**Background**

A toy maker with its own tool room and assembly lines wants a foldable mini camera quadcopter. Beginners will fly it at home and carry it in a pocket. They will bump it into walls, wear out motors and want live pictures on a phone. The maker will build 200,000 a year. The handset, firmware and USB charger are separate projects.

**Goals**

- Fold by hand, with the propellers on, to no more than 70 × 65 × 35 mm. Anything that guards the propellers may come off first, without tools.
- Stay open in flight and folded in the pocket by itself.
- Hover for 0.11 h (6.6 minutes) on one charge, at 3.7 V and about 9 W.
- Lift at least 1.2 times its own weight with the battery half spent.
- Send 720p video by Wi-Fi. The user aims the camera by hand, anywhere from level to 45° down, and it stays there.
- Touch a flat wall, met from any side, before a propeller does.

**Constraints**

- Open and ready to fly, no more than 130 × 120 × 35 mm.
- No more than 40 g ready to fly. There is no payload beyond the camera.
- Dry indoor use, with take-off and landing on hard floors.
- Control and video both use the 2.4 GHz band.
- The battery comes out without tools and is charged outside the craft.
- A blocked propeller must not overload its motor's wiring or the battery, and must be switched off.
- A worn motor can be changed without soldering.
- No wire may show outside, where a child could pull it.
- Final assembly is bench work with simple hand tools. Pieces that differ only by hand must be easy to tell apart.

**Design reasoning**

**What 40 g and a pocket ask for**

I budget about 34 g: 9 for the body, 8 for the cell, 4.3 for boards and camera, 10.4 for four arms with motors, and 2.4 for propellers and guards. Each rotor then carries 8.5 g in a hover. The hard loads are bumps, landings and fingers, not thrust.

A rigid frame 65 mm wide has room for two 32 mm propellers side by side. The body must be 24 mm wide: a 20 mm cell, 0.5 mm of air each side, guide ribs and walls. A third of each rotor disc would then blow onto it. So the arms fold, and the propellers can be 40 mm across with little but the arms and their shoulders under them. The rotors stand on a 62 × 50.8 mm rectangle, which leaves 10.8 mm between front and rear discs.

**Two fold angles, not one**

The arms swing flat, on upright pivots at x = ±17.8 and y = ±19.0, with 14.7 mm from pivot to rotor. Folding all four by 120° looks natural. It puts the two rotors of a side 8.6 mm apart on one line, so each blade would lie across the other's hub.

I fold the rear arms 120° and stop the front ones at 94°. The rotors of a side then lie 6.5 mm apart sideways and 9.6 mm lengthwise. With the blades turned fore and aft by hand, they nest beside the body. The rear arms go in first.

**Lift from a 6 mm motor**

Each rotor has a brushed coreless motor, 6 × 15 mm, driving directly. It stalls at 1.4 mN m and runs free at 55,000 rpm. At 32,000 rpm it gives 1.4 × (1 − 32/55) = 0.59 mN m, and the propeller needs an estimated 0.58. Gearing would add wheels and shafts for torque that isn't missing.

Estimated thrust is 13.8 g each, 55 g in all, or 1.6 times the weight. If speed falls in step with voltage, a half-spent cell at 3.3 V gives 55 × (3.3/3.7)² = 44 g, 1.3 times the weight. The motor's own bushes carry the rotor. Diagonal rotors turn the same way, so their torques cancel.

The estimated hover current is 2.4 A, or 8.9 W at 3.7 V. Over 0.11 h that takes 0.26 Ah, so I choose a 300 mAh lithium polymer pouch of 6 × 20 × 31.5 mm.

**An arm that clicks, stops and carries its wires**

The arm is ABS, with a beam 4.7 mm wide and 3.95 mm deep and a pod 8.4 mm across for the motor. A 7 mm can in this pod would leave walls of 0.7 mm at most, and only 0.1 mm at the groove for the guard.

A 3.05 mm post runs in a 3.2 mm eye. Its lower half stands on the shell and holds the arm during assembly. Its upper half belongs to the shoulder frame, and a 1.4 × 6 mm screw from below joins them, reaching 2.9 mm into the upper half. A heel on the hub meets the shoulder's wall as the open stop.

For the click I could add four steel springs. Instead a leaf moulded into the shell drops into notches in the hub. The open notch lies 5° past the stop, so the bump rests on its flank and presses the arm home.

The motor leads drop out of the can, rise in a duct beside it, run under the beam and pass round the pivot into the body. A foot cap closes the pod, backs up the motor and covers the duct.

**Guards that come off**

Folding guards would need hinges of their own in the space where the blades nest. Mine are single polypropylene pieces that spring onto the pods. The band runs at 25.9 mm radius over 134°, 5.4 mm outside the blade tips. Its spokes pass about 0.7 mm under the blades.

**A body in layers**

The lower shell takes the cell from below and the Wi-Fi board on the bay's roof. The shoulder frame closes all four shoulders with one piece and carries the flight board. A canopy with a moulded-in power button snaps on with three hooks. The battery door has two tongues at the rear and a U-shaped latch in front. Two ribs under it keep it from bowing out of its catches.

The camera hangs under the nose on two pins. The hangers spring against its flanks with a pip on either side of each pin, which gives the friction. Wedges on the frame stop it at level and at 45°.

**Moulding at 200,000 a year**

Every plastic piece that I design is injection moulded. The ABS walls are about 1 mm thick, most of them with 0.6° of draft. Propellers and guards are polypropylene, because they bend and get hit; the rest is ABS. I shape the shell, frame, canopy, door and guard to need no slides. Only the arms have them, two each, because their pods have openings and a groove across the draw. Arms and propellers come in two hands that look alike, so each carries a moulded A or B. It lies 0.2 mm deep in the top of the arm's beam, and stands 0.15 mm high on both blades, which keeps the propeller balanced. Foam pads are die cut, and the flight board is FR4.

**Currents, plugs and aerials**

At 3.7 V a blocked motor draws 2.3 A, and its plug is rated 2.5 A. The cell has a 10 A protection board and a 9 A plug; full throttle takes 4.3 A. A shunt for each motor lets the controller cut a jammed rotor after 0.2 s. Until then a full cell can drive 4.2 / 1.6 = 2.6 A through it, so above 1.5 A the controller must switch the motor on for at most 85% of the time. That heats the plug like 2.6 × √0.85 = 2.4 A. Running motors take about 1.3 A at most, so no lift is lost.

Lead colours tell the hands apart: red and blue for clockwise motors, which go with the letter B, white and black for the others, which go with A. Two wire aerials of about 30 mm, a quarter wave at 2.4 GHz, lie apart in nose and tail.

**Putting it together, and back**

Motor, leads and foot cap go into each arm. The camera drops into the shell, then the Wi-Fi board goes in, and the arms go onto their posts. The frame comes down and takes four screws. The flight board follows with two screws and its plugs, then canopy, cell, door, guards and propellers. A motor change goes back as far as the frame: six screws and no soldering.

**Check against the brief**

- Folded size: met, 60 × 55 × 30 mm with blades lined up and guards off.
- Open size: met, 115 × 106 × 30.3 mm.
- Mass: 34 g by budget; to be weighed.
- Hover of 0.11 h at about 9 W: to be tested. It uses 88% of the cell's nominal charge.
- Lift at half charge: 1.3 times the weight by calculation; to be tested.
- Staying open and folded: missed over many folds, and to be tested before that. By the plain beam formula the rear leaf strains 1.5 × 1 × 0.6 / 5.4² = 3.1% as it rides over the rim, and the front one 1.5 × 1.4 × 0.6 / 7.2² = 2.4%. Both are high for ABS, so their life is the question.
- Camera: 720p module, and the 0 to 45° range is met; its friction is to be tested.
- Flat wall: the guards touch first from every side, so a gentle bump is met. Hard bumps are to be tested, because the band's free ends reach about 16 mm beyond the spokes and can bend inward. A chair leg can still reach the blades between the front guards, 56 mm apart, and so can an edge that passes under the band.
- 2.4 GHz for both links: met; range is to be tested.
- Battery out without tools, and motor change without soldering: met.
- Blocked rotor: not yet shown at the motor's plug, because 2.4 A against 2.5 A under the controller's limit leaves only about 3% for the spread of the winding's resistance. The supplier must state the least resistance, and the 85% must be set by it. Met at the cell and its plug: with the other three motors at about 1.3 A each, 2.6 + 3 × 1.3 + 0.3 = 6.8 A against the cell's 25 × 0.3 = 7.5 A, or 15 A in a burst, and the plug's 9 A. The heating of the thin leads, the limit and the cut-off are to be tested.
- Hidden wires: missed from below, and from the side when folded, where the leads round each hub show in the shoulder's window. The motor leads lie in a channel under each beam that is open downward, though two ribs grip them, and the camera's flat cable shows in the gap behind its housing.
- Simple bench assembly: met. Once the boards are soldered, six screws need a screwdriver, and the rest is placed, snapped, pressed, plugged or glued by hand.
- Telling the hands apart: met for the motors, by lead colour, and for arms and propellers, by their letter.
- Landings on hard floors: to be tested. A fall from flying height is missed, because the battery latch gives way.

Some weak spots stay open. About 1.3 N upward on a guard, four times the craft's weight, bends a spoke into the blades, so the spokes must become stiffer. Nor can the battery latch stay as it is: it holds an estimated 30 N, a flat fall of only 0.35 m onto a hard floor, and a cell thrown out can be crushed and catch fire. The Wi-Fi board relies on the rotors' draught, so the controller must switch it off after a minute on the ground.

Still to be done before release, and not yet in the model that follows:

1. Add a hand-worked lock to the battery door, and size lock, door and rear tongues for a fall from flying height. It costs a piece and some mass.
2. Cover the leads under the beams and at the hubs, and the camera's flat cable. Mass and room to fold and tilt have to be worked out.
3. Lengthen the leaves, front and rear, or lower their bumps until ABS bears the strain at every fold; either way they hold less firmly. An open arm also keeps its leaf bent, so creep has to be worked out too.
4. Stiffen the guards' spokes, for instance by making them deeper below, and work out what upward force they must bear clear of the blades.

design.py (build123d, millimetres) builds the pieces and their assembly, and ends with product, the parts list, where each made piece names the folder of its shop programs. Its other words: bodies: what moves as one, the first standing still; joins: how the copies of a body hold; joints: a tree, each at 0 in the pose drawn; holds_by: the pair that keeps a setting, or hand, or load; stops: copies that meet at the end of a range; followers: pushed along until they touch; cables: drawn only; order: each copy with the way it comes from, and how far; show: about six seconds of the product at work; limbs: a latch, tab or flap that bends as part of its piece; yearly: how many are made in a year; spec: the ratings, loads, sizes and flows of such a product; turn: leaves its place by turning; drives: what moves each axis; tools: tool points with their payload; balances: it walks, flies, swims or balances. Part 1 of 2:

FILE: design.py
"""Foldable mini camera quadcopter. z is up, the nose points to -y, the origin lies under the middle of the rotors."""
from functools import cache
from math import atan2, cos, degrees, radians, sin, sqrt, tan

from build123d import *


WALL = 1  # all ABS mouldings
DRAFT = 0.6
PLAY = 0.15  # more than the 0.1 that mouldings vary by

# Axes
ROTOR_X, ROTOR_Y = 31, 25.4
ARM_ANGLE, ARM_LENGTH = 26, 14.7
FOLDS = {-1: 94, 1: 120}  # front and rear: the front arm stops further out, so that the blades of one side nest along the body
PIVOT_X = ROTOR_X - ARM_LENGTH * cos(radians(ARM_ANGLE))
PIVOT_Y = ROTOR_Y - ARM_LENGTH * sin(radians(ARM_ANGLE))
TILT_Y, TILT_Z = -26.7, 11.4
TILT = 45  # level to this far down
CORNERS = {"front left": (1, -1), "front right": (-1, -1), "rear left": (1, 1), "rear right": (-1, 1)}

# Body
NOSE_Y, TAIL_Y = -33, 27
BODY_PLAN = [(9.15, NOSE_Y), (12, -13), (12, 16), (10.3, 26.6)]  # left half at the waist
BELLY_Z, WAIST_Z, FRAME_Z, RIM_Z = 7.5, 15.2, 19.3, 23.3
WAIST_WALL = 1.15  # the draft thins it to WALL at rim and belly
CHIN_Y, CHIN_Z, BROW_Y = -31.6, 17, -32.8  # the front face leans forward
CHEST_Y, ARCH_R = -21, 4  # wall behind the camera, and the cheeks' arch
DOOR_FRONT, DOOR_REAR = -18.2, 24.2
ROOF_FRONT, ROOF_REAR = -15.8, 18.6  # roof of the cell bay
GUIDE_X, GUIDE_YS = 10.5, (-10, 1.5, 13)  # ribs that guide the cell and stop the door just past its catch
CELL_STOPS, RIB_T = {-1: (3.6, 0.3), 1: (6.5, 0.5)}, 1.2  # front and rear: flat walls from this x outward, and their gap to the cell
TAIL_LIGHT_W, TAIL_LIGHT_H = 4, 2.6  # the air that cools the boards comes in over the camera and leaves here

# Shoulders
SHOULDER_R, SHOULDER_BOTTOM, SHOULDER_EDGE, SHOULDER_TOP = 4.2, 13.7, 20.1, 21.4
SHOULDER_CHAMFER, SHOULDER_BEVEL, SHOULDER_HOLLOW_R = 1.2, 0.5, 3.15
SHOULDER_SIDES = {-1: (40, 28), 1: (27, 6)}  # front and rear: angles of the window side and of the closed side
EYE_D = 3.2
POST_D, POST_SPLIT_Z = EYE_D - PLAY, 17.3  # the post stands on the shell, and the frame's boss continues it
LEAD_WAYS = {-1: 2.6, 1: 5}  # front and rear: gap in the side wall for the motor leads
LEAF_GAP, LEAF_SLOT, LEAF_TOP = 0.05, 0.9, FRAME_Z - 2 * PLAY  # detent spring
LEAVES = {-1: (7.2, 1.4), 1: (5.4, 1)}  # front and rear: its mean free length and its thickness
DETENT_R, DETENT_DEPTH = 0.45, 0.6  # the free bump reaches this far inside the hub's rim
NOTCH_FLOOR, DETENT_LEAD = 0.4, 5  # the open notch lies this many degrees past the stop: the bump stays on its flank, and presses the arm home

# Screws
SCREW_D, SCREW_HEAD, SCREW_HEAD_H = 1.4, 2.7, 1.16
PIVOT_SCREW, BOARD_SCREW, THIN_HEAD = 6, 4, (2.5, 0.5)
PILOT_D, CLEAR_D, BOSS_D = 1.1, 1.6, 3

# Canopy: y, half width at the rim, height of the crease, crown above the crease
CANOPY_ROWS = [(NOSE_Y, 9.2, 24.1, 0.5), (-27, 10.4, 25.8, 0.7), (-21, 11.5, 26.8, 0.8), (-15, 12.3, 27.1, 0.9),
               (-9, 12.5, 27.1, 0.9), (-3, 12.5, 27, 0.9), (3, 12.5, 27, 0.9), (9, 12.5, 26.9, 0.9),
               (15, 12.3, 26.9, 0.9), (21, 11.6, 26.8, 0.9), (TAIL_Y, 10.6, 26.7, 0.9)]
CREASE_X, RIM_LAND, TAIL_SLOPE, CANOPY_WALL = 8.5, 0.5, 39, 1.1
HOOK_X, HOOK_Y, HOOK_W, HOOK_T, WINDOW_W = 9.3, -13.5, 2.7, 1.1, 1.1
TAIL_HOOK_Y = 23.9
HOOK_BARB, LATCH_BARB, BARB_H = 0.5, 0.9, 1.2
BUTTON_Y, BUTTON_R, BUTTON_NECK, BUTTON_ROOT, BUTTON_SLOT, BUTTON_Z = 9.8, 3, 4, 4.2, 0.6, 27.4
PLUNGER_Y, PLUNGER_D, PLUNGER_GAP = 11.8, 1.4, 0.2  # at the free end of the tab
CANOPY_PINS, CANOPY_PIN_D, CANOPY_PIN_H = [(7.5, -30.8), (8.5, 24.7)], 1.4, 1.1

# Arm: x runs from the pivot to the pod
ARM_BOTTOM, ARM_TOP = WAIST_Z + PLAY / 2, FRAME_Z - PLAY / 2
BEAM_W, HUB_R, EDGE_R = 4.7, 3, 0.3
HEEL, HEEL_SCOOP = 80, 22  # the open stop: a heel butts end on against the shoulder's wall, and its inner bevel scoops the leads in
HEEL_TAKE_UP = 1  # degrees by which it is longer than its window, for draft and the eye's play
CHANNEL_TOP = ARM_TOP - 1.2  # the leads lie under the beam
PINCH_X, PINCH_GAP = 6.5, 0.45  # two ribs grip the leads there
HUB_CORE_R, HUB_FLANGE_Z, HUB_RELIEF = 2.5, 16.5, 215  # the leads wrap round the core under the flange
POD_R, POD_BOTTOM, POD_TOP = 4.2, 4.7, 23.5
SEAT_D, NOSE_HOLE_D = 5.94, 2.6  # for the can of a 0615 coreless motor
CRUSH, CAN_GAP = 0.1, 0.03  # pointed ribs stand this far into the can where the pod is a closed ring, and this far off it where it is slit
LIP_R, LIP_Z = 2.9, 5.25  # a lip inside each of the pod's four fingers snaps under the foot cap's plug
DUCT_W, DUCT_R, RIB_W, RIB_R = 1.2, 4.4, 3.3, 5.4
SLOT_W, SLOT_TOP = 1.7, 12.4
POD_WINDOW, POD_WINDOW_Z = 1.5, 20.4
LID_VENT_R, LID_VENT_W = 2.6, 1.7
LUG_R, LUG_W, LUG_BOTTOM, LUG_TOP = 5.25, 3.4, 15.9, 19.3
LUG_SLOT, LUG_BAR, LUG_LIP = 1.5, 1.4, (0.6, 0.4)  # the slot's width, the height of the bar over it, and its lip's thickness and height
NECK_R, NECK_Z, NECK_H = 3.6, 22.35, 0.9  # groove for the guard's tongue
CATCH_X, CATCH_ANGLE, KEY_W = -1.8, 50, 1.2  # the groove's two catches, and the key across its middle
ABUTMENT_X, ABUTMENT_W = -3.45, 6.8  # the ring's ends butt against it
FOOT_R, FOOT_BASE_Z, FOOT_PLUG_R, STRIP_BEVEL = 2.15, 5, 3.2, 0.7
FOOT_WAIST_R, FOOT_BARB_Z = LIP_R - 0.05, LIP_Z + PLAY + FOOT_PLUG_R - LIP_R  # the plug is stepped back under its rim, for the lips

# Guard: x points away from the arm
CLIP_BORE, CLIP_R, CLIP_BOTTOM = 8.3, 5.2, 21.3
CLIP_THROAT, BARB_THROAT = 6.6, 5.6  # between the ring's ends, and between the barbs on its tongue
CLIP_GRIP = 0.15  # the free tongue is this much tighter than its groove all round: the ring is sprung open, and its barbs draw it home
BAND_R, BAND_T, BAND_BOTTOM, BAND_TOP, BAND_ARC = 25.9, 0.9, 27.3, 30, 67
BALL_D = 3.3
SPOKE_ANGLE, SPOKE_OFFSET, SPOKE_T = 23.5, 3.1, 0.9
KNEE_INNER, KNEE_OUTER, KNEE_R = 22, 23.2, 1.2  # along the spoke

# Propeller: radius, chord, pitch angle, height, thickness
PROP_R, PROP_HUB_R, PROP_BOTTOM, PROP_TOP, PROP_WELL = 20, 1.65, 24.1, 29.6, (0.75, 1.6)  # the hub ends high enough for its gate's vestige to clear the pod's lid
PROP_BORE, PROP_GRIP = 0.86, 0.75  # three flats grip the 0.8 mm motor shaft
BLADE_LAND, BLADE_CAMBER = 0.4, 0.06
COLLAR_D, COLLAR_END, COLLAR_Z = 2.1, 2.3, 26.5  # a collar round each blade's root
BLADE_ROWS = [(0.8, 2.3, 36, 26.6, 1.5), (3, 3.7, 33, 26.4, 1), (5.5, 5.6, 29, 26.2, 0.9), (8, 6.9, 26, 26.1, 0.9), (11, 7.5, 23, 26.1, 0.9),
              (14, 7, 21, 26.2, 0.9), (16.5, 5.9, 19, 26.3, 0.9), (18.3, 4.4, 18, 26.4, 0.8), (19.4, 2.8, 17, 26.5, 0.7), (PROP_R, 1.2, 17, 26.6, 0.6)]
PROP_POSE = 45

# Letters for the hand: sunk into the arm's beam, raised on the blades
ARM_LETTER_X, ARM_LETTER_DEPTH = 7, 0.2
PROP_LETTER_R, PROP_LETTER_H = 8, 0.15

# Camera: about the tilt axis
CAMERA_W, CAMERA_H, CAMERA_FACE, CAMERA_SEAM, CAMERA_BACK = 13.4, 7.1, -2.6, 1.8, 3.6
BARREL_R, BEZEL_R, BEZEL_Y, LENS_D = 4.6, 3.3, -3.6, 4.2
CAMERA_BACK_R, CAMERA_BACK_T = 1.6, 1.15
MODULE, MODULE_DEPTH = 5, 2.6
FLEX_SLOT = (4.4, 1)
HANGER_X, HANGER_W, HANGER_T, HANGER_SLOT = 6.8, 3.8, 1.15, 1.8
HANGER_RAKE = 25  # the rear leg widens toward its root
TRUNNION_D, TRUNNION_END = HANGER_SLOT - PLAY, 8.2
PIP_R, PIP_OFFSET = 0.4, 1.35  # each hanger springs against the camera's flank with a pip on either side of the pin
HANGER_PINCH = {-1: 0.23, 1: 0.2}  # front and rear pip: the front leg is the softer
TILT_STOP_XS = (3.4, 6.3)

# Door
DOOR_TONGUE_X, DOOR_TONGUE_W, DOOR_TONGUE = 7, 3, 0.85
LATCH_W, LATCH_T, LATCH_GAP, LATCH_TOP = 6.4, WALL, 1.2, 14.4
VENT_W, VENT_LENGTH, VENT_PITCH, VENT_COUNT = 1.2, 12, 3.2, 8
DOOR_RIB_H, DOOR_RIB_RAMP = 1.8, 4  # a rib in line with each tongue keeps the door from bowing out of its catches under the cell

# Flight board
BOARD_Z, BOARD_T = 21.6, 0.8
BOARD_TOP = BOARD_Z + BOARD_T
BOARD_PLAN = [(4.3, -18.4), (4.3, -11.8), (10.4, -11.8), (10.4, 17), (4.8, 17), (4.8, 21.8)]  # left half
BOARD_CORNER_R = 0.6
BOARD_SCREWS, BOARD_PEGS, PEG_D, PEG_HOLE = [(8.3, -3), (-8.3, 8.2)], [(-8.3, -3), (8.3, 8.2)], 1.2, 1.4
BOARD_RESTS, BOARD_REST_D = [(sx * 9.6, y) for sx in (1, -1) for y in (-11, 16.2)], 1.3  # under its corners, where the plugs are pressed in
MOTOR_SOCKET_X, MOTOR_SOCKET_YS = 6.4, {-1: -11.1, 1: 16.3}  # mouths
VIDEO_SOCKET_Y = -17.7
PIGTAIL_X, PIGTAIL_Y = 3.4, 19.4  # between the two holes that take the cell's pigtail; the plus is the front one
BAROMETER_AT, BAROMETER_FOAM = (0, -7.8), (6, 6, 4.3)
AERIAL_AT = (9.3, 3.4)
FRAME_FRONT, FRAME_BAR_Y = -29.4, -25.4
FRAME_WINDOW = (6.3, -8.6, 13.4)  # half width, front, rear
FRAME_TAIL_WINDOW = (8.8, 15.4)  # half width, front
KEEL_X, KEEL_YS, KEEL_Z = 9.7, (-11.6, 15), 16.7

# Bought units
MOTOR_D, MOTOR_L, SHAFT_D, SHAFT_OUT, MOTOR_NOSE = 6, 15, 0.8, 4.5, 2.2
MOTOR_Z = POD_TOP - WALL
CELL_T, CELL_W, CELL_LONG, CELL_BOARD, CELL_Y = 6, 20, 31.5, 4.5, 1.4  # 602030 pouch
CELL_Z = BELLY_Z + WALL
CELL_PAD, CELL_PAD_YS, PAD_CORNER_R = (15, 4, 1), (-11.5, 10.3), 1  # at its ends: the middle is free to swell
WIFI, WIFI_Y, WIFI_PAD = (16, 24, 0.8), -2, (12, 18, 0.5)
WIFI_Z = WAIST_Z + WALL + WIFI_PAD[2]
SH_PITCH, SH_DEPTH, SH_H, SH_PLUG_IN, SH_PLUG_OUT, SH_PLUG_H = 1, 4.25, 2.95, 3, 2, 1.9  # JST SH
EZ_PITCH, EZ_SOCKET, EZ_PLUG = 1.2, (4.2, 4.5, 1.55), (3, 3.9, 1.2)  # Molex Pico-EZmate; the plug is an estimated envelope
BT_PITCH, BT_SOCKET, BT_NOSE, BT_GRIP = 2, (6.2, 3.4, 6), (5, 2.3, 4), 3.3  # BT2.0; an estimated envelope
BT_END, BT_Y, BT_Z = (BT_SOCKET[2] + BT_GRIP) / 2, 21, CELL_Z + BT_SOCKET[1] / 2  # the mated pair lies across the bay behind the cell
PLUG_GRIP = 0.04
SWITCH, SWITCH_KNOB, SWITCH_TRAVEL = (3, 2.5, 1.2), (1.5, 0.4), 0.15  # Omron B3U-1000P
SWITCH_TOP = BOARD_TOP + SWITCH[2] + SWITCH_KNOB[1]
LEAD_D, CELL_LEAD_D = 0.5, 1

UP = (Align.CENTER, Align.CENTER, Align.MIN)
DOWN = (Align.CENTER, Align.CENTER, Align.MAX)


def polar(radius, angle, about=(0, 0)):
    return about[0] + radius * cos(radians(angle)), about[1] + radius * sin(radians(angle))


def outline(points):
    with BuildSketch() as sketch:
        with BuildLine():
            Polyline(*points, close=True)
        make_face()
    return sketch.sketch


def symmetric(left):
    """An outline from its half at +x."""
    return outline([*left, *((-x, y) for x, y in reversed(left))])


def rect(x0, x1, y0, y1):
    return outline([(x0, y0), (x1, y0), (x1, y1), (x0, y1)])


def disc(radius, at=(0, 0)):
    with BuildSketch() as sketch:
        with Locations(at):
            Circle(radius)
    return sketch.sketch


def sector(radius, start, end):
    with BuildSketch() as sketch:
        with BuildLine():
            arc = CenterArc((0, 0), radius, start, end - start)
            Polyline(arc @ 1, (0, 0), arc @ 0)
        make_face()
    return sketch.sketch


def at_corner(sketch, sx, sy=1):
    """A sketch of the rear left corner, mirrored to another."""
    sketch = sketch.mirror(Plane.YZ) if sx < 0 else sketch
    return sketch.mirror(Plane.XZ) if sy < 0 else sketch


def prism(sketch, start, end, taper=DRAFT, mode=Mode.ADD, plane=Plane.XY):
    """Extrudes a sketch from start to end along the plane's normal; the draft narrows it toward end, or widens it if negative."""
    way, solids = plane.z_dir * (end - start), []
    for face in sketch.faces():
        solid = Solid.extrude(plane.offset(start) * face, way)
        walls = [f for f in solid.faces() if abs(f.normal_at().dot(plane.z_dir)) < 0.5]
        solids.append(solid.draft(walls, Plane(plane.offset(start).origin, z_dir=way), taper) if taper else solid)
    if mode != Mode.PRIVATE:
        add(solids, mode=mode)
    return Part(solids)


def across(sketch, x0=-20, x1=20, mode=Mode.ADD):
    """Extrudes a side view (y, z) along x."""
    return prism(sketch, x0, x1, 0, mode, Plane.YZ)


def body_plan(inset=0):
    with BuildSketch() as sketch:
        add(symmetric(BODY_PLAN))
        if inset:
            offset(amount=-inset, kind=Kind.INTERSECTION)
    return sketch.sketch


def shoulder_plan(sx, sy, radius, root=8):
    window, closed = SHOULDER_SIDES[sy]
    pivot = (PIVOT_X, PIVOT_Y)
    a, b = polar(radius, window - 90, pivot), polar(radius, closed + 90, pivot)
    with BuildSketch() as sketch:
        with BuildLine():
            Polyline(a, (root, a[1] - (a[0] - root) * tan(radians(window))), (root, b[1] - (b[0] - root) * tan(radians(closed))), b)
            ThreePointArc(b, polar(radius, ARM_ANGLE, pivot), a)
        make_face()
    return at_corner(sketch.sketch, sx, sy)


def swing_plan(sx, sy):
    """The room that heel and beam sweep; its two edges are the open and the folded stop."""
    pivot, folded = (PIVOT_X, PIVOT_Y), ARM_ANGLE - FOLDS[sy]
    flank = polar(BEAM_W / 2, folded - 90, pivot)
    return at_corner(outline([pivot, polar(6, ARM_ANGLE + HEEL, pivot), polar(14, ARM_ANGLE, pivot), polar(14, folded, flank), flank]), sx, sy)


def chin_line(inset=0):
    """Underside and front face of the nose in side view, from the arch to the rim."""
    return [(CHEST_Y - ARCH_R, WAIST_Z + inset), (CHIN_Y + inset, CHIN_Z + inset * 0.8), (BROW_Y + inset, RIM_Z)]


def body_side():
    arch = (CHEST_Y - ARCH_R, WAIST_Z - ARCH_R)
    with BuildSketch() as sketch:
        with BuildLine():
            Polyline(*chin_line(), (TAIL_Y, RIM_Z), (TAIL_Y, BELLY_Z), (CHEST_Y, BELLY_Z), polar(ARCH_R, 0, arch))
            CenterArc(arch, ARCH_R, 0, 90)
        make_face()
    return sketch.sketch


def hanger_side():
    with BuildSketch() as sketch:
        with Locations((TILT_Y, TILT_Z)):
            Circle(HANGER_W / 2)
        front, rear = polar(HANGER_W / 2, 180, (TILT_Y, TILT_Z)), polar(HANGER_W / 2, -HANGER_RAKE, (TILT_Y, TILT_Z))
        add(outline([front, rear, polar(8, 90 - HANGER_RAKE, rear), polar(7, 90 + DRAFT, front)]))
    return sketch.sketch


def trunnion_slot():
    with BuildSketch() as sketch:
        with Locations((TILT_Y, TILT_Z)):
            Circle(HANGER_SLOT / 2)
            Trapezoid(HANGER_SLOT, 8, 90 + 2 * DRAFT, align=(Align.CENTER, Align.MIN))
    return sketch.sketch


def above_chin(inset):
    return outline([*chin_line(inset), (BROW_Y + inset, RIM_Z + 1), (TAIL_Y, RIM_Z + 1), (TAIL_Y, WAIST_Z),
                    (CHEST_Y + WALL, WAIST_Z), (CHEST_Y + WALL, WAIST_Z + inset)])


LEAF_X = PIVOT_X - HUB_R - LEAF_GAP  # the leaf's face toward the hub
CELL_ENDS = (CELL_Y - CELL_LONG / 2, CELL_Y + CELL_LONG / 2)


def pivot_post(at, root):
    """Half of an arm's post, from its root to where the halves meet."""
    with BuildPart() as post:
        prism(disc(POST_D / 2, at), root, POST_SPLIT_Z)
        chamfer(post.edges().sort_by_distance((*at, POST_SPLIT_Z + (POST_SPLIT_Z - root))).filter_by(GeomType.CIRCLE)[0], 0.3)
    return post.part


def leaf_plan(sx, sy):
    """The detent's leaf. Its tip is cut back, so that it clears the leads when it bends."""
    thick, tip = LEAVES[sy][1], PIVOT_Y + DETENT_R
    leaf = outline([(LEAF_X - thick, 0), (LEAF_X, 0), (LEAF_X, tip), (LEAF_X - 0.5, tip), (LEAF_X - thick, tip - thick)])
    return at_corner(leaf, sx, sy) & shoulder_plan(sx, sy, SHOULDER_R - WALL / 2)


def bump_plan(sx, sy):
    centre = PIVOT_X - HUB_R + DETENT_DEPTH - DETENT_R
    return at_corner(disc(DETENT_R, (centre, PIVOT_Y)) + rect(LEAF_X - 0.2, centre, PIVOT_Y - DETENT_R, PIVOT_Y + DETENT_R), sx, sy)


@cache
def make_lower_shell():
    outer, inner = body_plan(), body_plan(WAIST_WALL)
    with BuildPart() as room:
        prism(inner, WAIST_Z, RIM_Z + 1, -DRAFT)
        across(above_chin(WALL), mode=Mode.INTERSECT)
    with BuildPart() as hangers:
        top = CHIN_Z + WALL
        leg = outline([(HANGER_X + 0.05, top), (HANGER_X - 0.05, TILT_Z), (HANGER_X, BELLY_Z), (HANGER_X + HANGER_T - 0.1, BELLY_Z), (HANGER_X + HANGER_T, top)])
        for sx in (1, -1):
            prism(at_corner(leg, sx), -CHEST_Y, -NOSE_Y, 0, plane=Plane.XZ)
            with Locations(*((sx * (CAMERA_W / 2 - pinch + PIP_R), TILT_Y + sy * PIP_OFFSET, TILT_Z) for sy, pinch in HANGER_PINCH.items())):
                Sphere(PIP_R)
        across(hanger_side(), mode=Mode.INTERSECT)
        add(room.part.moved(Pos(0, 0, -WALL / 2)), mode=Mode.SUBTRACT)
    with BuildPart() as shell:
        prism(outer, WAIST_Z, RIM_Z)
        prism(outer, WAIST_Z, BELLY_Z)
        across(body_side(), mode=Mode.INTERSECT)
        prism(inner & rect(-20, 20, NOSE_Y, CHEST_Y), WAIST_Z, BELLY_Z, -DRAFT, Mode.SUBTRACT)  # between the cheeks
        for sx, sy in CORNERS.values():
            prism(shoulder_plan(sx, sy, SHOULDER_R), WAIST_Z, FRAME_Z)
            prism(shoulder_plan(sx, sy, SHOULDER_R), WAIST_Z, SHOULDER_BOTTOM + SHOULDER_BEVEL)
            prism(shoulder_plan(sx, sy, SHOULDER_R - 0.02), SHOULDER_BOTTOM + SHOULDER_BEVEL, SHOULDER_BOTTOM, 45)
        add(room.part, mode=Mode.SUBTRACT)
        # Cell bay from below, and the wells over the belly at its ends
        prism(inner & rect(-20, 20, DOOR_FRONT, DOOR_REAR), WAIST_Z, BELLY_Z, -DRAFT, Mode.SUBTRACT)
        for y0, y1 in ((CHEST_Y + WALL, DOOR_FRONT + 1), (DOOR_REAR - 1, TAIL_Y)):
            prism(inner & rect(-20, 20, y0, y1), WAIST_Z, CELL_Z, mode=Mode.SUBTRACT)
        prism(body_plan(WALL / 2) & rect(-20, 20, ROOF_FRONT, ROOF_REAR), WAIST_Z, WAIST_Z + WALL, 0)
        for sx in (1, -1):
            for y in GUIDE_YS:
                prism(at_corner(rect(GUIDE_X, GUIDE_X + 1, y - RIB_T / 2, y + RIB_T / 2), sx), WAIST_Z, CELL_Z + PLAY)
            for sy, (x, gap) in CELL_STOPS.items():
                face = CELL_LONG / 2 + sy * CELL_Y + gap
                prism(at_corner(rect(x, 20, face, face + RIB_T), sx, sy) & body_plan(WALL / 2), WAIST_Z, CELL_Z + PLAY)
        for sx, sy in CORNERS.values():
            pivot, hollow, (_, thick) = (sx * PIVOT_X, sy * PIVOT_Y), shoulder_plan(sx, sy, SHOULDER_HOLLOW_R), LEAVES[sy]
            prism(hollow - body_plan(-0.05), WAIST_Z, FRAME_Z, -DRAFT, Mode.SUBTRACT)
            prism(swing_plan(sx, sy), WAIST_Z, FRAME_Z, -DRAFT, Mode.SUBTRACT)
            prism(shoulder_plan(sx, sy, SHOULDER_R + 0.03), FRAME_Z, RIM_Z, -DRAFT, Mode.SUBTRACT)  # takes the frame's tongue
            way = hollow - hollow.moved(Pos(0, -sy * LEAD_WAYS[sy]))
            prism(way & at_corner(rect(9, LEAF_X - thick, 0, TAIL_Y), sx, sy), WAIST_Z, FRAME_Z, -DRAFT, Mode.SUBTRACT)
            prism(hollow - body_plan(-0.05), SHOULDER_BOTTOM, WAIST_Z - WALL, mode=Mode.SUBTRACT)  # recess for the screw head
            add(pivot_post(pivot, WAIST_Z))
            prism(disc(CLEAR_D / 2, pivot), SHOULDER_BOTTOM, POST_SPLIT_Z, 0, Mode.SUBTRACT)
            # Detent leaf, cut free of the floor; the bump's top is a lead-in for the arm
            free = at_corner(rect(LEAF_X - thick - LEAF_SLOT, LEAF_X + LEAF_SLOT, 0, PIVOT_Y + DETENT_R + LEAF_SLOT), sx, sy)
            prism(free & shoulder_plan(sx, sy, SHOULDER_HOLLOW_R - 0.05), SHOULDER_BOTTOM, WAIST_Z, 0, Mode.SUBTRACT)
            prism(leaf_plan(sx, sy) + bump_plan(sx, sy), WAIST_Z, LEAF_TOP)
            prism(leaf_plan(sx, sy), WAIST_Z, WAIST_Z - WALL, 0)
            with Locations((*pivot, LEAF_TOP)):
                Cone(HUB_R - DETENT_DEPTH, HUB_R - 0.2, 0.45, align=DOWN, mode=Mode.SUBTRACT)
        add(hangers.part)
        prism(rect(-HANGER_X - 0.05, HANGER_X + 0.05, CHIN_Y + WALL + 0.1, CHEST_Y), WAIST_Z, FRAME_Z, 0, Mode.SUBTRACT)  # the camera drops through here
        across(trunnion_slot(), -TRUNNION_END - PLAY, TRUNNION_END + PLAY, Mode.SUBTRACT)
        for sx in (1, -1):
            light = rect(HOOK_W, HOOK_W + TAIL_LIGHT_W, TAIL_HOOK_Y, TAIL_Y)
            prism(at_corner(light, sx), RIM_Z - TAIL_LIGHT_H, RIM_Z, -DRAFT, Mode.SUBTRACT)
    return shell.part


@cache
def make_shoulder_frame():
    """The four shoulder tops with their screw bosses, on a deck that carries the flight board."""
    deck_top, inner = FRAME_Z + WALL, body_plan(WAIST_WALL + 0.05)
    ledge = HOOK_X + PLAY
    with BuildPart() as frame:
        for sx, sy in CORNERS.values():
            cap = shoulder_plan(sx, sy, SHOULDER_R - 0.04, 6)
            prism(cap, FRAME_Z, SHOULDER_EDGE, 0)
            prism(cap, SHOULDER_EDGE, SHOULDER_TOP, degrees(atan2(SHOULDER_CHAMFER, SHOULDER_TOP - SHOULDER_EDGE)))
        prism(body_plan(WAIST_WALL - 0.1), deck_top, RIM_Z, 0, Mode.SUBTRACT)
        prism(inner & rect(-20, 20, FRAME_FRONT, TAIL_Y), FRAME_Z, deck_top, 0)
        for sx, sy in CORNERS.values():
            pivot = (sx * PIVOT_X, sy * PIVOT_Y)
            tongue = (body_plan(0.04) - body_plan(WAIST_WALL - 0.05)) & shoulder_plan(sx, sy, SHOULDER_R - 0.08)
            prism(tongue, FRAME_Z, RIM_Z)
            pocket = (shoulder_plan(sx, sy, SHOULDER_R - 1.3) - disc(POST_D / 2 + 0.4, pivot)) & at_corner(rect(LEAF_X - 2, ROTOR_X, 0, TAIL_Y), sx, sy)
            prism(pocket, FRAME_Z, SHOULDER_TOP - WALL, mode=Mode.SUBTRACT)
            add(pivot_post(pivot, FRAME_Z))
            prism(disc(PILOT_D / 2, pivot), POST_SPLIT_Z, WAIST_Z - WALL + PIVOT_SCREW + 0.5, 0, Mode.SUBTRACT)
        # Windows for hooks and leads
        hook_end = HOOK_Y - HOOK_W / 2 - 0.3
        front = symmetric([(HANGER_X + 0.6, FRAME_BAR_Y), (ledge - 0.6, hook_end - 2), (ledge, hook_end), (ledge, HOOK_Y + HOOK_W / 2 + 0.3)])
        middle = rect(-FRAME_WINDOW[0], FRAME_WINDOW[0], *FRAME_WINDOW[1:])
        tail = symmetric([FRAME_TAIL_WINDOW, (FRAME_TAIL_WINDOW[0] - 0.4, TAIL_HOOK_Y + PLAY)])
        prism(front + middle + tail, FRAME_Z, deck_top, 0, Mode.SUBTRACT)
        # A fence that stiffens the front bar and runs into the shoulders' tongues
        fence = inner + [body_plan(WALL / 2) & shoulder_plan(sx, -1, SHOULDER_R - 0.2) for sx in (1, -1)]
        fence -= front + rect(-HANGER_X, HANGER_X, FRAME_FRONT + RIB_T, FRAME_BAR_Y - RIB_T)
        prism(fence & rect(-20, 20, FRAME_FRONT, hook_end - 2), deck_top, RIM_Z - 0.3)
        for sx in (1, -1):  # keels that tie the front shoulders to the rear ones
            prism(at_corner(rect(KEEL_X, KEEL_X + WALL, *KEEL_YS), sx), FRAME_Z, KEEL_Z)
        # Board supports
        for at in BOARD_SCREWS:
            prism(disc(BOSS_D / 2, at), deck_top, BOARD_Z)
            prism(disc(BOSS_D / 2, at), FRAME_Z, BOARD_TOP - BOARD_SCREW - PLAY)
            prism(disc(PILOT_D / 2, at), WAIST_Z, BOARD_Z, 0, Mode.SUBTRACT)
        for at in BOARD_PEGS:
            prism(disc(PEG_D / 2 + 0.4, at), deck_top, BOARD_Z)
            prism(disc(PEG_D / 2, at), BOARD_Z, BOARD_TOP + 0.3, 3)
        for at in BOARD_RESTS:
            prism(disc(BOARD_REST_D / 2, at), deck_top, BOARD_Z)
        # Fingers that shut the camera's hangers, and its stops: the flat for level, the slope for full tilt
        top = TILT_Z + CAMERA_H / 2 + 0.02
        apex = TILT_Y - (top - TILT_Z) * tan(radians(TILT / 2))
        stop = outline([(TILT_Y + CAMERA_FACE + 0.1, top), (apex, top), (apex + 0.4, top + 0.4 * tan(radians(TILT))), (apex + 0.5, FRAME_Z), (TILT_Y + CAMERA_FACE, FRAME_Z)])
        for sx in (1, -1):
            finger = rect(HANGER_X + 0.05, HANGER_X + HANGER_T + 0.1, TILT_Y - HANGER_SLOT / 2, TILT_Y + HANGER_SLOT / 2)
            prism(at_corner(finger, sx), FRAME_Z, TILT_Z + TRUNNION_D / 2 + PLAY)
            blade = prism(at_corner(rect(*TILT_STOP_XS, NOSE_Y, CHEST_Y), sx), FRAME_Z, TILT_Z, mode=Mode.PRIVATE)
            add(blade & across(stop, mode=Mode.PRIVATE))
    return frame.part


def canopy_body(inset=0):
    """The canopy's skin, or with an inset the room under it."""
    sections = []
    for y, half, crease, crown in CANOPY_ROWS:
        low, rim, edge, top = RIM_Z - 2 - inset, RIM_Z + RIM_LAND - inset * 1.4, CREASE_X - inset / 2, crease - inset
        with BuildSketch(Plane.XZ.offset(-y)) as section:
            with BuildLine():
                Polyline((-edge, top), (-half, rim), (-half, low), (half, low), (half, rim), (edge, top))
                ThreePointArc((edge, top), (0, top + crown), (-edge, top))
            make_face()
        sections.append(section.sketch.face())
    tail, rise = TAIL_Y - inset / sin(radians(TAIL_SLOPE)), 8
    with BuildPart() as skin:
        loft(sections)
        low = RIM_Z + RIM_LAND
        run = rise / tan(radians(TAIL_SLOPE))
        across(outline([(tail + run, low - rise), (tail + run, low + rise), (tail - run, low + rise)]), mode=Mode.SUBTRACT)
    return skin.part


def hook_places():
    """Each hook's frame: the origin on its outer face, +x outward."""
    return [Location((HOOK_X, HOOK_Y)), Location((-HOOK_X, HOOK_Y), 180), Location((0, TAIL_HOOK_Y), 90)]


def hook_window():
    return rect(0, WINDOW_W, -HOOK_W / 2, HOOK_W / 2)


def button_slot():
    def tab(more):
        return disc(BUTTON_R + more, (0, BUTTON_Y)) + rect(-BUTTON_NECK / 2 - more, BUTTON_NECK / 2 + more, BUTTON_ROOT, BUTTON_Y)
    return tab(BUTTON_SLOT) - tab(0)


def canopy_room():
    with BuildPart() as room:
        add(canopy_body(CANOPY_WALL))
        prism(body_plan(WAIST_WALL - 0.05) & rect(-20, 20, BROW_Y + WALL + 0.6, TAIL_Y), RIM_Z - 1, PROP_TOP, mode=Mode.INTERSECT)
    return room.part


def canopy_fittings():
    """Hooks, locating pins, the foam's land and the button's plunger, which hang from the roof."""
    catch = FRAME_Z - PLAY
    with BuildPart() as hook:
        side = [(-HOOK_T, catch - BARB_H), (0.05, catch - BARB_H), (HOOK_BARB, catch - 0.3), (HOOK_BARB, catch), (0, catch), (0, PROP_TOP), (-HOOK_T - 0.15, PROP_TOP)]
        prism(outline(side), -HOOK_W, HOOK_W, 0, plane=Plane.XZ)
        prism(rect(-2, 2, -HOOK_W / 2 + 0.15, HOOK_W / 2 - 0.15), catch - BARB_H, PROP_TOP, -DRAFT, Mode.INTERSECT)
    with BuildPart() as fittings:
        add([place * hook.part for place in hook_places()])
        for x, y in CANOPY_PINS:
            for sx in (1, -1):
                prism(disc(CANOPY_PIN_D / 2 - 0.05, (sx * x, y)), RIM_Z - CANOPY_PIN_H, PROP_TOP, -DRAFT)
        land = Pos(BAROMETER_AT) * rect(-BAROMETER_FOAM[0] / 2, BAROMETER_FOAM[0] / 2, -BAROMETER_FOAM[1] / 2, BAROMETER_FOAM[1] / 2)
        prism(land, BOARD_TOP + BAROMETER_FOAM[2], PROP_TOP, -DRAFT)
        prism(disc(PLUNGER_D / 2, (0, PLUNGER_Y)), SWITCH_TOP + PLUNGER_GAP, PROP_TOP, -DRAFT)
    return fittings.part


@cache
def make_canopy():
    skin = canopy_body()
    with BuildPart() as canopy:
        add(skin)
        prism(rect(-20, 20, NOSE_Y - 1, TAIL_Y + 1), RIM_Z, WAIST_Z, 0, Mode.SUBTRACT)
        add(canopy_room(), mode=Mode.SUBTRACT)
        below_roof = canopy_body(WALL / 2) + prism(body_plan(), WAIST_Z, RIM_Z - 0.5, 0, Mode.PRIVATE)
        add(canopy_fittings() & below_roof)
        for place in hook_places():
            prism(place * hook_window(), FRAME_Z - PLAY, PROP_TOP, -DRAFT, Mode.SUBTRACT)
        prism(button_slot(), SWITCH_TOP, PROP_TOP, 0, Mode.SUBTRACT)
    return canopy.part


def latch_side():
    """The U-shaped spring at the door's front. The cell's pads press its barb down on the belly."""
    y0 = DOOR_FRONT + PLAY
    y1, y2, y3 = y0 + LATCH_T, y0 + LATCH_T + LATCH_GAP, y0 + 2 * LATCH_T + LATCH_GAP
    lean, bend, catch = 0.08, LATCH_TOP - LATCH_T - LATCH_GAP / 2, CELL_Z + 0.02
    with BuildSketch() as sketch:
        with BuildLine():
            Polyline((y0 + lean, bend), (y0, catch + BARB_H), (y0 - LATCH_BARB, catch + 0.3), (y0 - LATCH_BARB, catch), (y0, catch),
                     (y0, BELLY_Z - 0.6), (y1, BELLY_Z - 0.6), (y1 + lean, bend))
            ThreePointArc((y1 + lean, bend), ((y1 + y2) / 2, LATCH_TOP - LATCH_T - lean), (y2 - lean, bend))
            Polyline((y2 - lean, bend), (y2, BELLY_Z), (y3, BELLY_Z), (y3 - lean, bend))
            ThreePointArc((y3 - lean, bend), ((y1 + y2) / 2, LATCH_TOP - lean), (y0 + lean, bend))
        make_face()
    return sketch.sketch


def latch_width():
    return prism(rect(-LATCH_W / 2, LATCH_W / 2, NOSE_Y, 0), BELLY_Z - 1, LATCH_TOP, mode=Mode.PRIVATE)


def door_rib():
    """Under the door, rounded at its root and ramped at both ends."""
    front, rear, crest = DOOR_FRONT + PLAY, DOOR_REAR - PLAY, BELLY_Z - DOOR_RIB_H
    base, tip = WALL / 2 + EDGE_R + 0.1, WALL / 2 - DOOR_RIB_H * tan(radians(DRAFT))
    with BuildSketch() as section:
        add(symmetric([(tip, crest), (WALL / 2, BELLY_Z), (base, BELLY_Z), (base, CELL_Z)]))
        fillet(section.vertices().sort_by_distance((0, BELLY_Z, 0))[:2], EDGE_R)
    with BuildPart() as rib:
        prism(section.sketch, -rear, -front, 0, plane=Plane.XZ)
        across(outline([(front, BELLY_Z), (front + DOOR_RIB_RAMP, crest), (rear - DOOR_RIB_RAMP, crest), (rear, BELLY_Z)]), mode=Mode.INTERSECT)
    return rib.part


@cache
def make_battery_door():
    rear, rib = DOOR_REAR - PLAY, door_rib()
    with BuildPart() as door:
        plate = body_plan(WAIST_WALL + 0.05) & rect(-20, 20, DOOR_FRONT + PLAY, rear)
        prism(plate - rect(-LATCH_W / 2 - 1, LATCH_W / 2 + 1, NOSE_Y, DOOR_FRONT + PLAY + LATCH_T + LATCH_GAP), BELLY_Z, CELL_Z, 0)
        with BuildSketch() as vents:
            with Locations((0, CELL_Y)), GridLocations(0, VENT_PITCH, 1, VENT_COUNT):
                SlotOverall(VENT_LENGTH, VENT_W)
        extrude(vents.sketch, amount=CELL_Z, mode=Mode.SUBTRACT)
        add(latch_width() & across(latch_side(), mode=Mode.PRIVATE))
        tip, low = rear + DOOR_TONGUE, CELL_Z + PLAY / 2
        tongue = outline([(rear - 1.4, CELL_Z), (rear, CELL_Z), (rear, low), (tip - 0.15, low), (tip, low + 0.15), (tip, low + WALL), (rear - 0.8, low + WALL)])
        for sx in (1, -1):
            across(tongue, sx * DOOR_TONGUE_X - DOOR_TONGUE_W / 2, sx * DOOR_TONGUE_X + DOOR_TONGUE_W / 2)
        with Locations((DOOR_TONGUE_X, 0), (-DOOR_TONGUE_X, 0)):
            add(rib)
    return door.part


def pod_windows():
    return rect(ARM_LENGTH - POD_WINDOW / 2, ARM_LENGTH + POD_WINDOW / 2, POD_WINDOW_Z - POD_WINDOW / 2, POD_WINDOW_Z + POD_WINDOW / 2)


def neck_plan(inset=0):
    """The floor of the pod's groove: round in front, then two flats that end in the catches for the guard's barbs."""
    radius, corner = NECK_R - inset, CATCH_X + inset * tan(radians((90 - CATCH_ANGLE) / 2))
    foot = radius - (corner - ABUTMENT_X) / tan(radians(CATCH_ANGLE))
    return disc(radius) + outline([(0, radius), (corner, radius), (ABUTMENT_X, foot), (ABUTMENT_X, -foot), (corner, -radius), (0, -radius)])


def lid_vents():
    """Notches in the lid's rim, over the pod's windows."""
    vent = rect(ARM_LENGTH - LID_VENT_W / 2, ARM_LENGTH + LID_VENT_W / 2, LID_VENT_R, POD_R + 0.2)
    return prism(vent + at_corner(vent, 1, -1), MOTOR_Z, POD_TOP, -DRAFT, Mode.PRIVATE)


def lug_room():
    """The slot under the lug's bar."""
    slot = rect(ARM_LENGTH, ARM_LENGTH + LUG_R + 0.5, -LUG_SLOT / 2, LUG_SLOT / 2) - disc(POD_R + 0.02, (ARM_LENGTH, 0))
    return prism(slot, ARM_BOTTOM, LUG_TOP - LUG_BAR, 0, Mode.PRIVATE)


def letter(hand):
    """A or B. The B is the same when flipped top to bottom, so that it still reads on the mirrored pieces."""
    if hand == "A":
        legs = outline([(-1.1, -1.4), (-0.3, 1.4), (0.3, 1.4), (1.1, -1.4)]) - outline([(-0.6, -1.4), (-0.4, -0.7), (0.4, -0.7), (0.6, -1.4)])
        return legs - outline([(-0.3, -0.25), (0, 0.75), (0.3, -0.25)])
    bows = outline([(-1, -1.4), (0.6, -1.4), (1, -1), (1, -0.35), (0.7, 0), (1, 0.35), (1, 1), (0.6, 1.4), (-1, 1.4)])
    return bows - rect(-0.5, 0.5, -0.95, -0.25) - rect(-0.5, 0.5, 0.25, 0.95)


def crush_rib(crest, depth):
    return outline([(crest, 0), (crest + depth, -depth), (crest + depth, depth)])


def arm_room():
    """The motor's seat, the slots, and the leads' way through duct and channel to the hub."""
    pod = (ARM_LENGTH, 0)
    with BuildPart() as room:
        prism(disc(SEAT_D / 2, pod), MOTOR_Z, POD_BOTTOM, -DRAFT)
        for angle in range(45, 360, 90):  # the ribs grip the can's top, and only guide the rest, so that the fingers stay shut
            prism(Location(pod, angle) * crush_rib(MOTOR_D / 2 - CRUSH, 0.5), CHANNEL_TOP, MOTOR_Z, 0, Mode.SUBTRACT)
            prism(Location(pod, angle) * crush_rib(MOTOR_D / 2 + CAN_GAP, 0.5), MOTOR_Z - MOTOR_L + 0.5, ARM_BOTTOM, 0, Mode.SUBTRACT)
        with BuildSketch(Plane.XZ.shift_origin((*pod, 0))):
            Polygon((LIP_R, POD_BOTTOM), (POD_R, POD_BOTTOM), (POD_R, LIP_Z + POD_R - LIP_R), (LIP_R, LIP_Z), align=None)
        revolve(axis=Axis((*pod, 0), (0, 0, 1)), mode=Mode.SUBTRACT)
        with Locations((*pod, POD_BOTTOM)):
            Cone(LIP_R + 0.4, LIP_R, 0.4, align=UP)
        prism(rect(ARM_LENGTH - DUCT_R - 0.5, ARM_LENGTH, -DUCT_W / 2 - 0.1, DUCT_W / 2 + 0.1), POD_BOTTOM, CHANNEL_TOP)
        prism(rect(ARM_LENGTH - DUCT_R + 0.1, ARM_LENGTH, -DUCT_W / 2 + 0.06, DUCT_W / 2 - 0.06), CHANNEL_TOP, MOTOR_Z)
        for angle in (-90, 0, 90):
            prism(Location(pod, angle) * rect(1, POD_R + 1, -SLOT_W / 2, SLOT_W / 2), SLOT_TOP, POD_BOTTOM, -DRAFT)
        # The channel stops short of the hub, so that the beam's root stays solid above the leads
        half = BEAM_W / 2 - WALL - 0.05
        channel = rect(0, ARM_LENGTH - DUCT_R, -half, half)
        pinch = [Location((PINCH_X, 0), angle) * crush_rib(PINCH_GAP / 2, half) for angle in (90, -90)]
        prism(channel - disc(SHOULDER_HOLLOW_R + 0.05) - pinch, ARM_BOTTOM, CHANNEL_TOP)
        scoop = outline([polar(HUB_R, HEEL - HEEL_SCOOP), polar(SHOULDER_R - 0.4, HEEL - 1), polar(SHOULDER_R + 0.5, HEEL - 1), polar(HUB_R, HEEL + HEEL_SCOOP)])
        relief = (channel & disc(SHOULDER_R)) + sector(SHOULDER_HOLLOW_R, 0, HUB_RELIEF) + scoop
        prism(relief - disc(HUB_CORE_R), ARM_BOTTOM, HUB_FLANGE_Z)
    return room.part


@cache
def lettered_arm(hand):
    """Shaped as arm A, with the letter of either hand."""
    pod = (ARM_LENGTH, 0)
    with BuildSketch() as rib:
        add(rect(ARM_LENGTH - RIB_R, ARM_LENGTH, -RIB_W / 2, RIB_W / 2))
        fillet(rib.vertices().group_by(Axis.X)[0], EDGE_R)
    with BuildPart() as arm:
        prism(rect(0, ARM_LENGTH, -BEAM_W / 2, BEAM_W / 2), ARM_BOTTOM, ARM_TOP)
        fillet(arm.edges().group_by(Axis.Z)[-1].filter_by(Axis.X), EDGE_R)
        prism(disc(HUB_R) + sector(SHOULDER_R - 0.05, 0, HEEL + HEEL_TAKE_UP), ARM_BOTTOM, ARM_TOP)
        prism(disc(POD_R, pod), ARM_BOTTOM, POD_TOP)
        fillet(arm.edges().group_by(Axis.Z)[-1], EDGE_R / 2)
        prism(rib.sketch, ARM_BOTTOM, POD_TOP)
        prism(disc(POD_R, pod) + rect(ARM_LENGTH - DUCT_R, ARM_LENGTH, -RIB_W / 2 - 0.1, RIB_W / 2 + 0.1), ARM_BOTTOM, POD_BOTTOM)
        # The guard's seat: a groove with its key and catches, and the abutment for the ring's ends
        groove = rect(ABUTMENT_X, CLIP_R, -CLIP_R, CLIP_R) - neck_plan() - rect(0, CLIP_R, -KEY_W / 2, KEY_W / 2)
        prism(Pos(pod) * groove, NECK_Z - NECK_H / 2, NECK_Z + NECK_H / 2, 0, Mode.SUBTRACT)
        wing = [(ABUTMENT_X, ABUTMENT_W / 2), (ABUTMENT_X - 0.4, ABUTMENT_W / 2), (ABUTMENT_X - WALL, RIB_W / 2 - 0.2)]
        prism(Pos(pod) * outline([*wing, *((x, -y) for x, y in reversed(wing))]), CLIP_BOTTOM, POD_TOP, 0)
        root, lip, ledge = POD_R - 0.7, LUG_R - LUG_LIP[0], LUG_TOP - LUG_LIP[1]
        lug = [(root, LUG_BOTTOM - 0.4), (LUG_R, LUG_BOTTOM + 0.5), (LUG_R, LUG_TOP - EDGE_R), (LUG_R - EDGE_R, LUG_TOP), (lip, LUG_TOP), (lip, ledge), (root, ledge)]
        prism(Pos(pod) * outline(lug), -LUG_W / 2, LUG_W / 2, 0, plane=Plane.XZ)
        add([lug_room(), lid_vents(), arm_room()], mode=Mode.SUBTRACT)
        prism(disc(EYE_D / 2), ARM_BOTTOM, ARM_TOP, 0, Mode.SUBTRACT)
        with Locations((0, 0, ARM_TOP)):
            Cone(EYE_D / 2, EYE_D / 2 + 0.3, 0.3, align=DOWN, mode=Mode.SUBTRACT)
        floor, half = HUB_CORE_R + 0.02, NOTCH_FLOOR / 2
        notch = outline([(floor, half), (floor, -half), (floor + 1, -half - 1), (floor + 1, half + 1)])
        for angle in (-DETENT_LEAD, *FOLDS.values()):  # detent notches; the folded ones let the leaf rest
            prism(Rot(0, 0, 180 - ARM_ANGLE + angle) * notch, ARM_BOTTOM, ARM_TOP, 0, Mode.SUBTRACT)
        prism(disc(NOSE_HOLE_D / 2, pod), MOTOR_Z, POD_TOP, -DRAFT, Mode.SUBTRACT)
        prism(pod_windows(), -POD_R - 1, POD_R + 1, 0, Mode.SUBTRACT, Plane.XZ)
        prism(Pos(ARM_LETTER_X, 0) * letter(hand), ARM_TOP, ARM_TOP - ARM_LETTER_DEPTH, 0, Mode.SUBTRACT)
    return arm.part


@cache
def make_arm_a():
    """Rear left and front right: folds clockwise."""
    return lettered_arm("A")


@cache
def make_arm_b():
    """Front left and rear right: folds anticlockwise."""
    with BuildPart() as arm:
        add(lettered_arm("B"))
        mirror(about=Plane.XZ, mode=Mode.REPLACE)
    return arm.part


@cache
def make_foot_cap():
    """Foot, plug that backs up the motor, and the strip that covers the duct."""
    floor, top, bore = FOOT_BASE_Z + WALL, MOTOR_Z - MOTOR_L, FOOT_R - WALL
    with BuildPart() as cap:
        with BuildSketch(Plane.XZ):
            with BuildLine():
                RadiusArc((0, 0), (FOOT_R, FOOT_R), -FOOT_R)
                Polyline((FOOT_R, FOOT_R), (FOOT_R + 0.05, FOOT_BASE_Z), (FOOT_WAIST_R, FOOT_BASE_Z), (FOOT_WAIST_R, FOOT_BARB_Z),
                         (FOOT_PLUG_R, FOOT_BARB_Z), (FOOT_PLUG_R - 0.1, top - 0.3), (FOOT_PLUG_R - 0.4, top),
                         (FOOT_PLUG_R - WALL + 0.03, top), (FOOT_PLUG_R - WALL, floor), (bore + 0.05, floor), (bore, FOOT_R))
                RadiusArc((bore, FOOT_R), (0, WALL), bore)
                Line((0, WALL), (0, 0))
            make_face()
        revolve(axis=Axis.Z)
        prism(rect(-POD_R, 0, -1, 1), floor, top, -DRAFT, Mode.SUBTRACT)  # the leads leave here
        prism(rect(-RIB_R + 0.3, -FOOT_R, -DUCT_W / 2, DUCT_W / 2), FOOT_BASE_Z, floor, 0)
        prism(rect(-RIB_R - 0.2, -DUCT_R - 0.03, -RIB_W / 2, RIB_W / 2), FOOT_BASE_Z, ARM_BOTTOM - PLAY)
        chamfer(cap.edges().filter_by(Axis.Y).group_by(Axis.X)[0], STRIP_BEVEL)
    return cap.part


def spoke_plane(side):
    """Upright through a spoke: x runs outward along it."""
    return Plane((*polar(SPOKE_OFFSET, side * (SPOKE_ANGLE + 90)), 0), x_dir=(*polar(1, side * SPOKE_ANGLE), 0), z_dir=(*polar(1, side * SPOKE_ANGLE - 90), 0))


def spoke_side():
    start, end = sqrt((CLIP_R - 0.6) ** 2 - SPOKE_OFFSET ** 2), sqrt(BAND_R ** 2 - SPOKE_OFFSET ** 2)
    with BuildSketch() as sketch:
        with BuildLine():
            Polyline((start, CLIP_BOTTOM), (KNEE_OUTER, CLIP_BOTTOM), (end + 0.3, BAND_BOTTOM - 0.6), (end + 0.3, BAND_BOTTOM + 0.9), (end - 0.6, BAND_BOTTOM + 0.9),
                     (KNEE_INNER, POD_TOP), (start, POD_TOP), close=True)
        make_face()
        fillet([v for v in sketch.vertices() if KNEE_INNER - 0.1 < v.X < KNEE_OUTER + 0.1], KNEE_R)
    return sketch.sketch


@cache
def make_guard():
    middle = (BAND_BOTTOM + BAND_TOP) / 2
    with BuildPart() as guard:
        prism(disc(CLIP_R), CLIP_BOTTOM, POD_TOP, 0)
        fillet(guard.edges().filter_by(GeomType.CIRCLE), EDGE_R)
        for side in (1, -1):
            prism(spoke_side(), -SPOKE_T / 2, SPOKE_T / 2, 0, plane=spoke_plane(side))
        prism(disc(CLIP_BORE / 2) + rect(-CLIP_R, 0, -CLIP_THROAT / 2, CLIP_THROAT / 2), CLIP_BOTTOM, POD_TOP, 0, Mode.SUBTRACT)
        # The tongue lies in the pod's groove, so that the ring cannot tip; its ends are the barbs, and its gap takes the key
        tongue = disc(CLIP_R - EDGE_R) - neck_plan(CLIP_GRIP) - rect(-CLIP_R, 0, -BARB_THROAT / 2, BARB_THROAT / 2)
        prism(tongue - rect(0, CLIP_BORE / 2, -(KEY_W + PLAY) / 2, (KEY_W + PLAY) / 2), NECK_Z - (NECK_H - PLAY) / 2, NECK_Z + (NECK_H - PLAY) / 2, 0)
        prism(rect(-CLIP_R, ABUTMENT_X + PLAY / 2, -CLIP_R, CLIP_R), CLIP_BOTTOM, POD_TOP, 0, Mode.SUBTRACT)
        with BuildSketch(Plane.XZ.rotated((0, 0, -BAND_ARC))):
            with Locations((BAND_R, middle)):
                RectangleRounded(BAND_T, BAND_TOP - BAND_BOTTOM, 0.25)
        revolve(axis=Axis.Z, revolution_arc=2 * BAND_ARC)
        with Locations(*((*polar(BAND_R, side * BAND_ARC), middle) for side in (1, -1))):
            Sphere(BALL_D / 2)
    return guard.part


def blade_edges(chord, pitch, height):
    """Trailing edge, crown and leading edge of the camber line, as (y, z), on the blade that points to +x."""
    rise = BLADE_CAMBER * chord
    middle = polar(-rise / 2, pitch + 90, (0, height))
    return polar(-chord / 2, pitch, middle), polar(rise, pitch + 90, middle), polar(chord / 2, pitch, middle)

def blade():
    with BuildPart() as part:
        for radius, chord, pitch, height, thickness in BLADE_ROWS:
            trail, crown, lead = map(Vector, blade_edges(chord, pitch, height))
            land, half = Vector(0, BLADE_LAND / 2), Vector(0, thickness / 2 / cos(radians(pitch)))
            with BuildSketch(Plane.YZ.offset(radius)):
                with BuildLine():
                    ThreePointArc(trail + land, crown + half, lead + land)
                    Line(lead + land, lead - land)
                    ThreePointArc(lead - land, crown - half, trail - land)
                    Line(trail - land, trail + land)
                make_face()
        loft()
    return part.part


@cache
def lettered_propeller(hand):
    """Shaped as the anticlockwise one, with the letter of either hand on both blades, for balance."""
    mark = prism(Pos(PROP_LETTER_R, 0) * letter(hand), PROP_BOTTOM, PROP_TOP, 0, Mode.PRIVATE) & blade().moved(Pos(0, 0, PROP_LETTER_H))
    with BuildPart() as collars:
        with Locations((0, 0, COLLAR_Z)):
            Cylinder(COLLAR_D / 2, 2 * COLLAR_END, rotation=(0, 90, 0))
        fillet(collars.edges().filter_by(GeomType.CIRCLE), EDGE_R)
    with BuildPart() as propeller:
        with BuildSketch(Plane.XZ):
            with BuildLine():
                dome = PROP_TOP - PROP_HUB_R
                Polyline((0, PROP_TOP), (0, PROP_BOTTOM), (PROP_HUB_R, PROP_BOTTOM), (PROP_HUB_R, dome))
                RadiusArc((PROP_HUB_R, dome), (0, PROP_TOP), -PROP_HUB_R)
            make_face()
        revolve(axis=Axis.Z)
        with PolarLocations(0, 2):
            add(blade())
            add(mark)
        add(collars.part)
        with BuildSketch(Plane.XY.offset(PROP_BOTTOM)) as bore:
            Circle(PROP_BORE / 2)
            RegularPolygon(PROP_GRIP / 2, 3, major_radius=False, mode=Mode.INTERSECT)
        extrude(bore.sketch, amount=MOTOR_Z + SHAFT_OUT - PROP_BOTTOM, mode=Mode.SUBTRACT)  # the shaft bottoms, and keeps the hub off the pod
        prism(disc(PROP_WELL[0] / 2), PROP_TOP, PROP_TOP - PROP_WELL[1], mode=Mode.SUBTRACT)
        with Locations((0, 0, PROP_BOTTOM)):
            Cone(PROP_BORE / 2 + 0.25, PROP_GRIP / 2 - 0.05, 0.35, align=UP, mode=Mode.SUBTRACT)
    return propeller.part


@cache
def make_propeller_ccw():
    return lettered_propeller("A")


@cache
def make_propeller_cw():
    with BuildPart() as propeller:
        add(lettered_propeller("B"))
        mirror(about=Plane.XZ, mode=Mode.REPLACE)
    return propeller.part


ALONG_Y = Plane(origin=(0, 0, 0), x_dir=(1, 0, 0), z_dir=(0, 1, 0))


def camera_section(inset=0):
    return rect(-CAMERA_W / 2 + inset, CAMERA_W / 2 - inset, -CAMERA_H / 2 + inset, CAMERA_H / 2 - inset)


@cache
def make_camera_front():
    floor = CAMERA_FACE + WALL
    with BuildPart() as front:
        prism(camera_section() + disc(BARREL_R), 0, CAMERA_FACE, plane=ALONG_Y)
        prism(camera_section() + disc(BARREL_R), 0, CAMERA_SEAM, plane=ALONG_Y)
        prism(disc(BEZEL_R), CAMERA_FACE, BEZEL_Y, 3, plane=ALONG_Y)
        Cylinder(TRUNNION_D / 2, 2 * TRUNNION_END, rotation=(0, 90, 0))
        chamfer(front.edges().group_by(Axis.X)[0] + front.edges().group_by(Axis.X)[-1], 0.3)
        prism(camera_section(WALL), floor, CAMERA_SEAM, -DRAFT, Mode.SUBTRACT, ALONG_Y)
        for sx in (1, -1):  # ribs that locate the module
            rib = rect((MODULE + PLAY) / 2, (MODULE + PLAY) / 2 + WALL, -CAMERA_H / 2 + 0.3, CAMERA_H / 2 - 0.3)
            prism(at_corner(rib, sx), floor, 0, plane=ALONG_Y)
        prism(disc((LENS_D + PLAY) / 2), BEZEL_Y, floor, 0, Mode.SUBTRACT, ALONG_Y)
    return front.part


@cache
def make_camera_back():
    with BuildPart() as hollow:
        prism(camera_section(WALL + 0.05), CAMERA_SEAM, CAMERA_BACK - CAMERA_BACK_T, 0, plane=ALONG_Y)
        fillet(hollow.edges().filter_by(Axis.X).group_by(Axis.Y)[-1], CAMERA_BACK_R - WALL)
    with BuildPart() as back:
        prism(camera_section(0.01), CAMERA_SEAM, CAMERA_BACK, plane=ALONG_Y)
        fillet(back.edges().filter_by(Axis.X).group_by(Axis.Y)[-1], CAMERA_BACK_R)
        add(hollow.part, mode=Mode.SUBTRACT)
        for sx in (1, -1):  # spigots into the front's corners
            end, half = CAMERA_W / 2 - WALL - 0.03, CAMERA_H / 2 - WALL - 0.02
            spigot = at_corner(rect(end - WALL, end, -half, half), sx)
            prism(spigot, CAMERA_SEAM, CAMERA_SEAM - 1, 3, plane=ALONG_Y)
            prism(spigot, CAMERA_SEAM, CAMERA_BACK - WALL + 0.05, 0, plane=ALONG_Y)
        prism(rect(-FLEX_SLOT[0] / 2, FLEX_SLOT[0] / 2, -FLEX_SLOT[1] / 2, FLEX_SLOT[1] / 2), CAMERA_SEAM, CAMERA_BACK, 0, Mode.SUBTRACT, ALONG_Y)
    return back.part


def board_plan():
    with BuildSketch() as sketch:
        add(symmetric(BOARD_PLAN))
        fillet(sketch.vertices(), BOARD_CORNER_R)
    return sketch.sketch


def make_flight_board():
    with BuildPart() as board:
        with BuildSketch():
            add(board_plan())
            with Locations(*BOARD_SCREWS):
                Circle(CLEAR_D / 2, mode=Mode.SUBTRACT)
            with Locations(*BOARD_PEGS):
                Circle(PEG_HOLE / 2, mode=Mode.SUBTRACT)
        extrude(amount=BOARD_T)
    return board.part


def pad(width, length, thickness):
    with BuildPart() as part:
        with BuildSketch():
            RectangleRounded(width, length, PAD_CORNER_R)
        extrude(amount=thickness)
    return part.part


def make_barometer_foam():
    """The barometer presses a quarter of the way into it, out of the rotors' wash."""
    return pad(*BAROMETER_FOAM)


def make_cell_pad():
    return pad(*CELL_PAD)


def make_wifi_pad():
    return pad(*WIFI_PAD)


def make_motor_can():
    with BuildPart() as can:
        Cylinder(MOTOR_D / 2, MOTOR_L, align=DOWN)
        fillet(can.edges().group_by(Axis.Z)[-1], 0.4)
        Cylinder(MOTOR_NOSE / 2, 0.5, align=UP)  # front bush
        with Locations((0, 0, -MOTOR_L)):
            Cylinder(MOTOR_D / 2 - 0.5, 0.4, align=UP, mode=Mode.SUBTRACT)  # the brush cap lies inside the rim
        with Locations((0, 0, 0.5)):
            Hole(SHAFT_D / 2 + 0.03, MOTOR_L - 1.5)
    return can.part


def make_motor_shaft():
    with BuildPart() as shaft:
        with Locations((0, 0, SHAFT_OUT)):
            Cylinder(SHAFT_D / 2, SHAFT_OUT + MOTOR_L - 3, align=DOWN)
        chamfer(shaft.edges().group_by(Axis.Z)[-1], 0.1)
    return shaft.part


def make_camera_module():
    floor = CAMERA_FACE + WALL
    with BuildPart() as module:
        prism(rect(-MODULE / 2, MODULE / 2, -MODULE / 2, MODULE / 2), floor, floor + MODULE_DEPTH, 0, plane=ALONG_Y)
        prism(disc(LENS_D / 2), floor, BEZEL_Y + 0.7, 0, plane=ALONG_Y)
    return module.part


def make_camera_lens():
    with BuildPart() as lens:
        prism(disc(LENS_D / 2), BEZEL_Y + 0.7, BEZEL_Y + 0.15, 0, plane=ALONG_Y)
        prism(disc(LENS_D / 2 - 0.6) - disc(0.7), BEZEL_Y + 0.15, BEZEL_Y + 0.35, 0, Mode.SUBTRACT, ALONG_Y)
    return lens.part
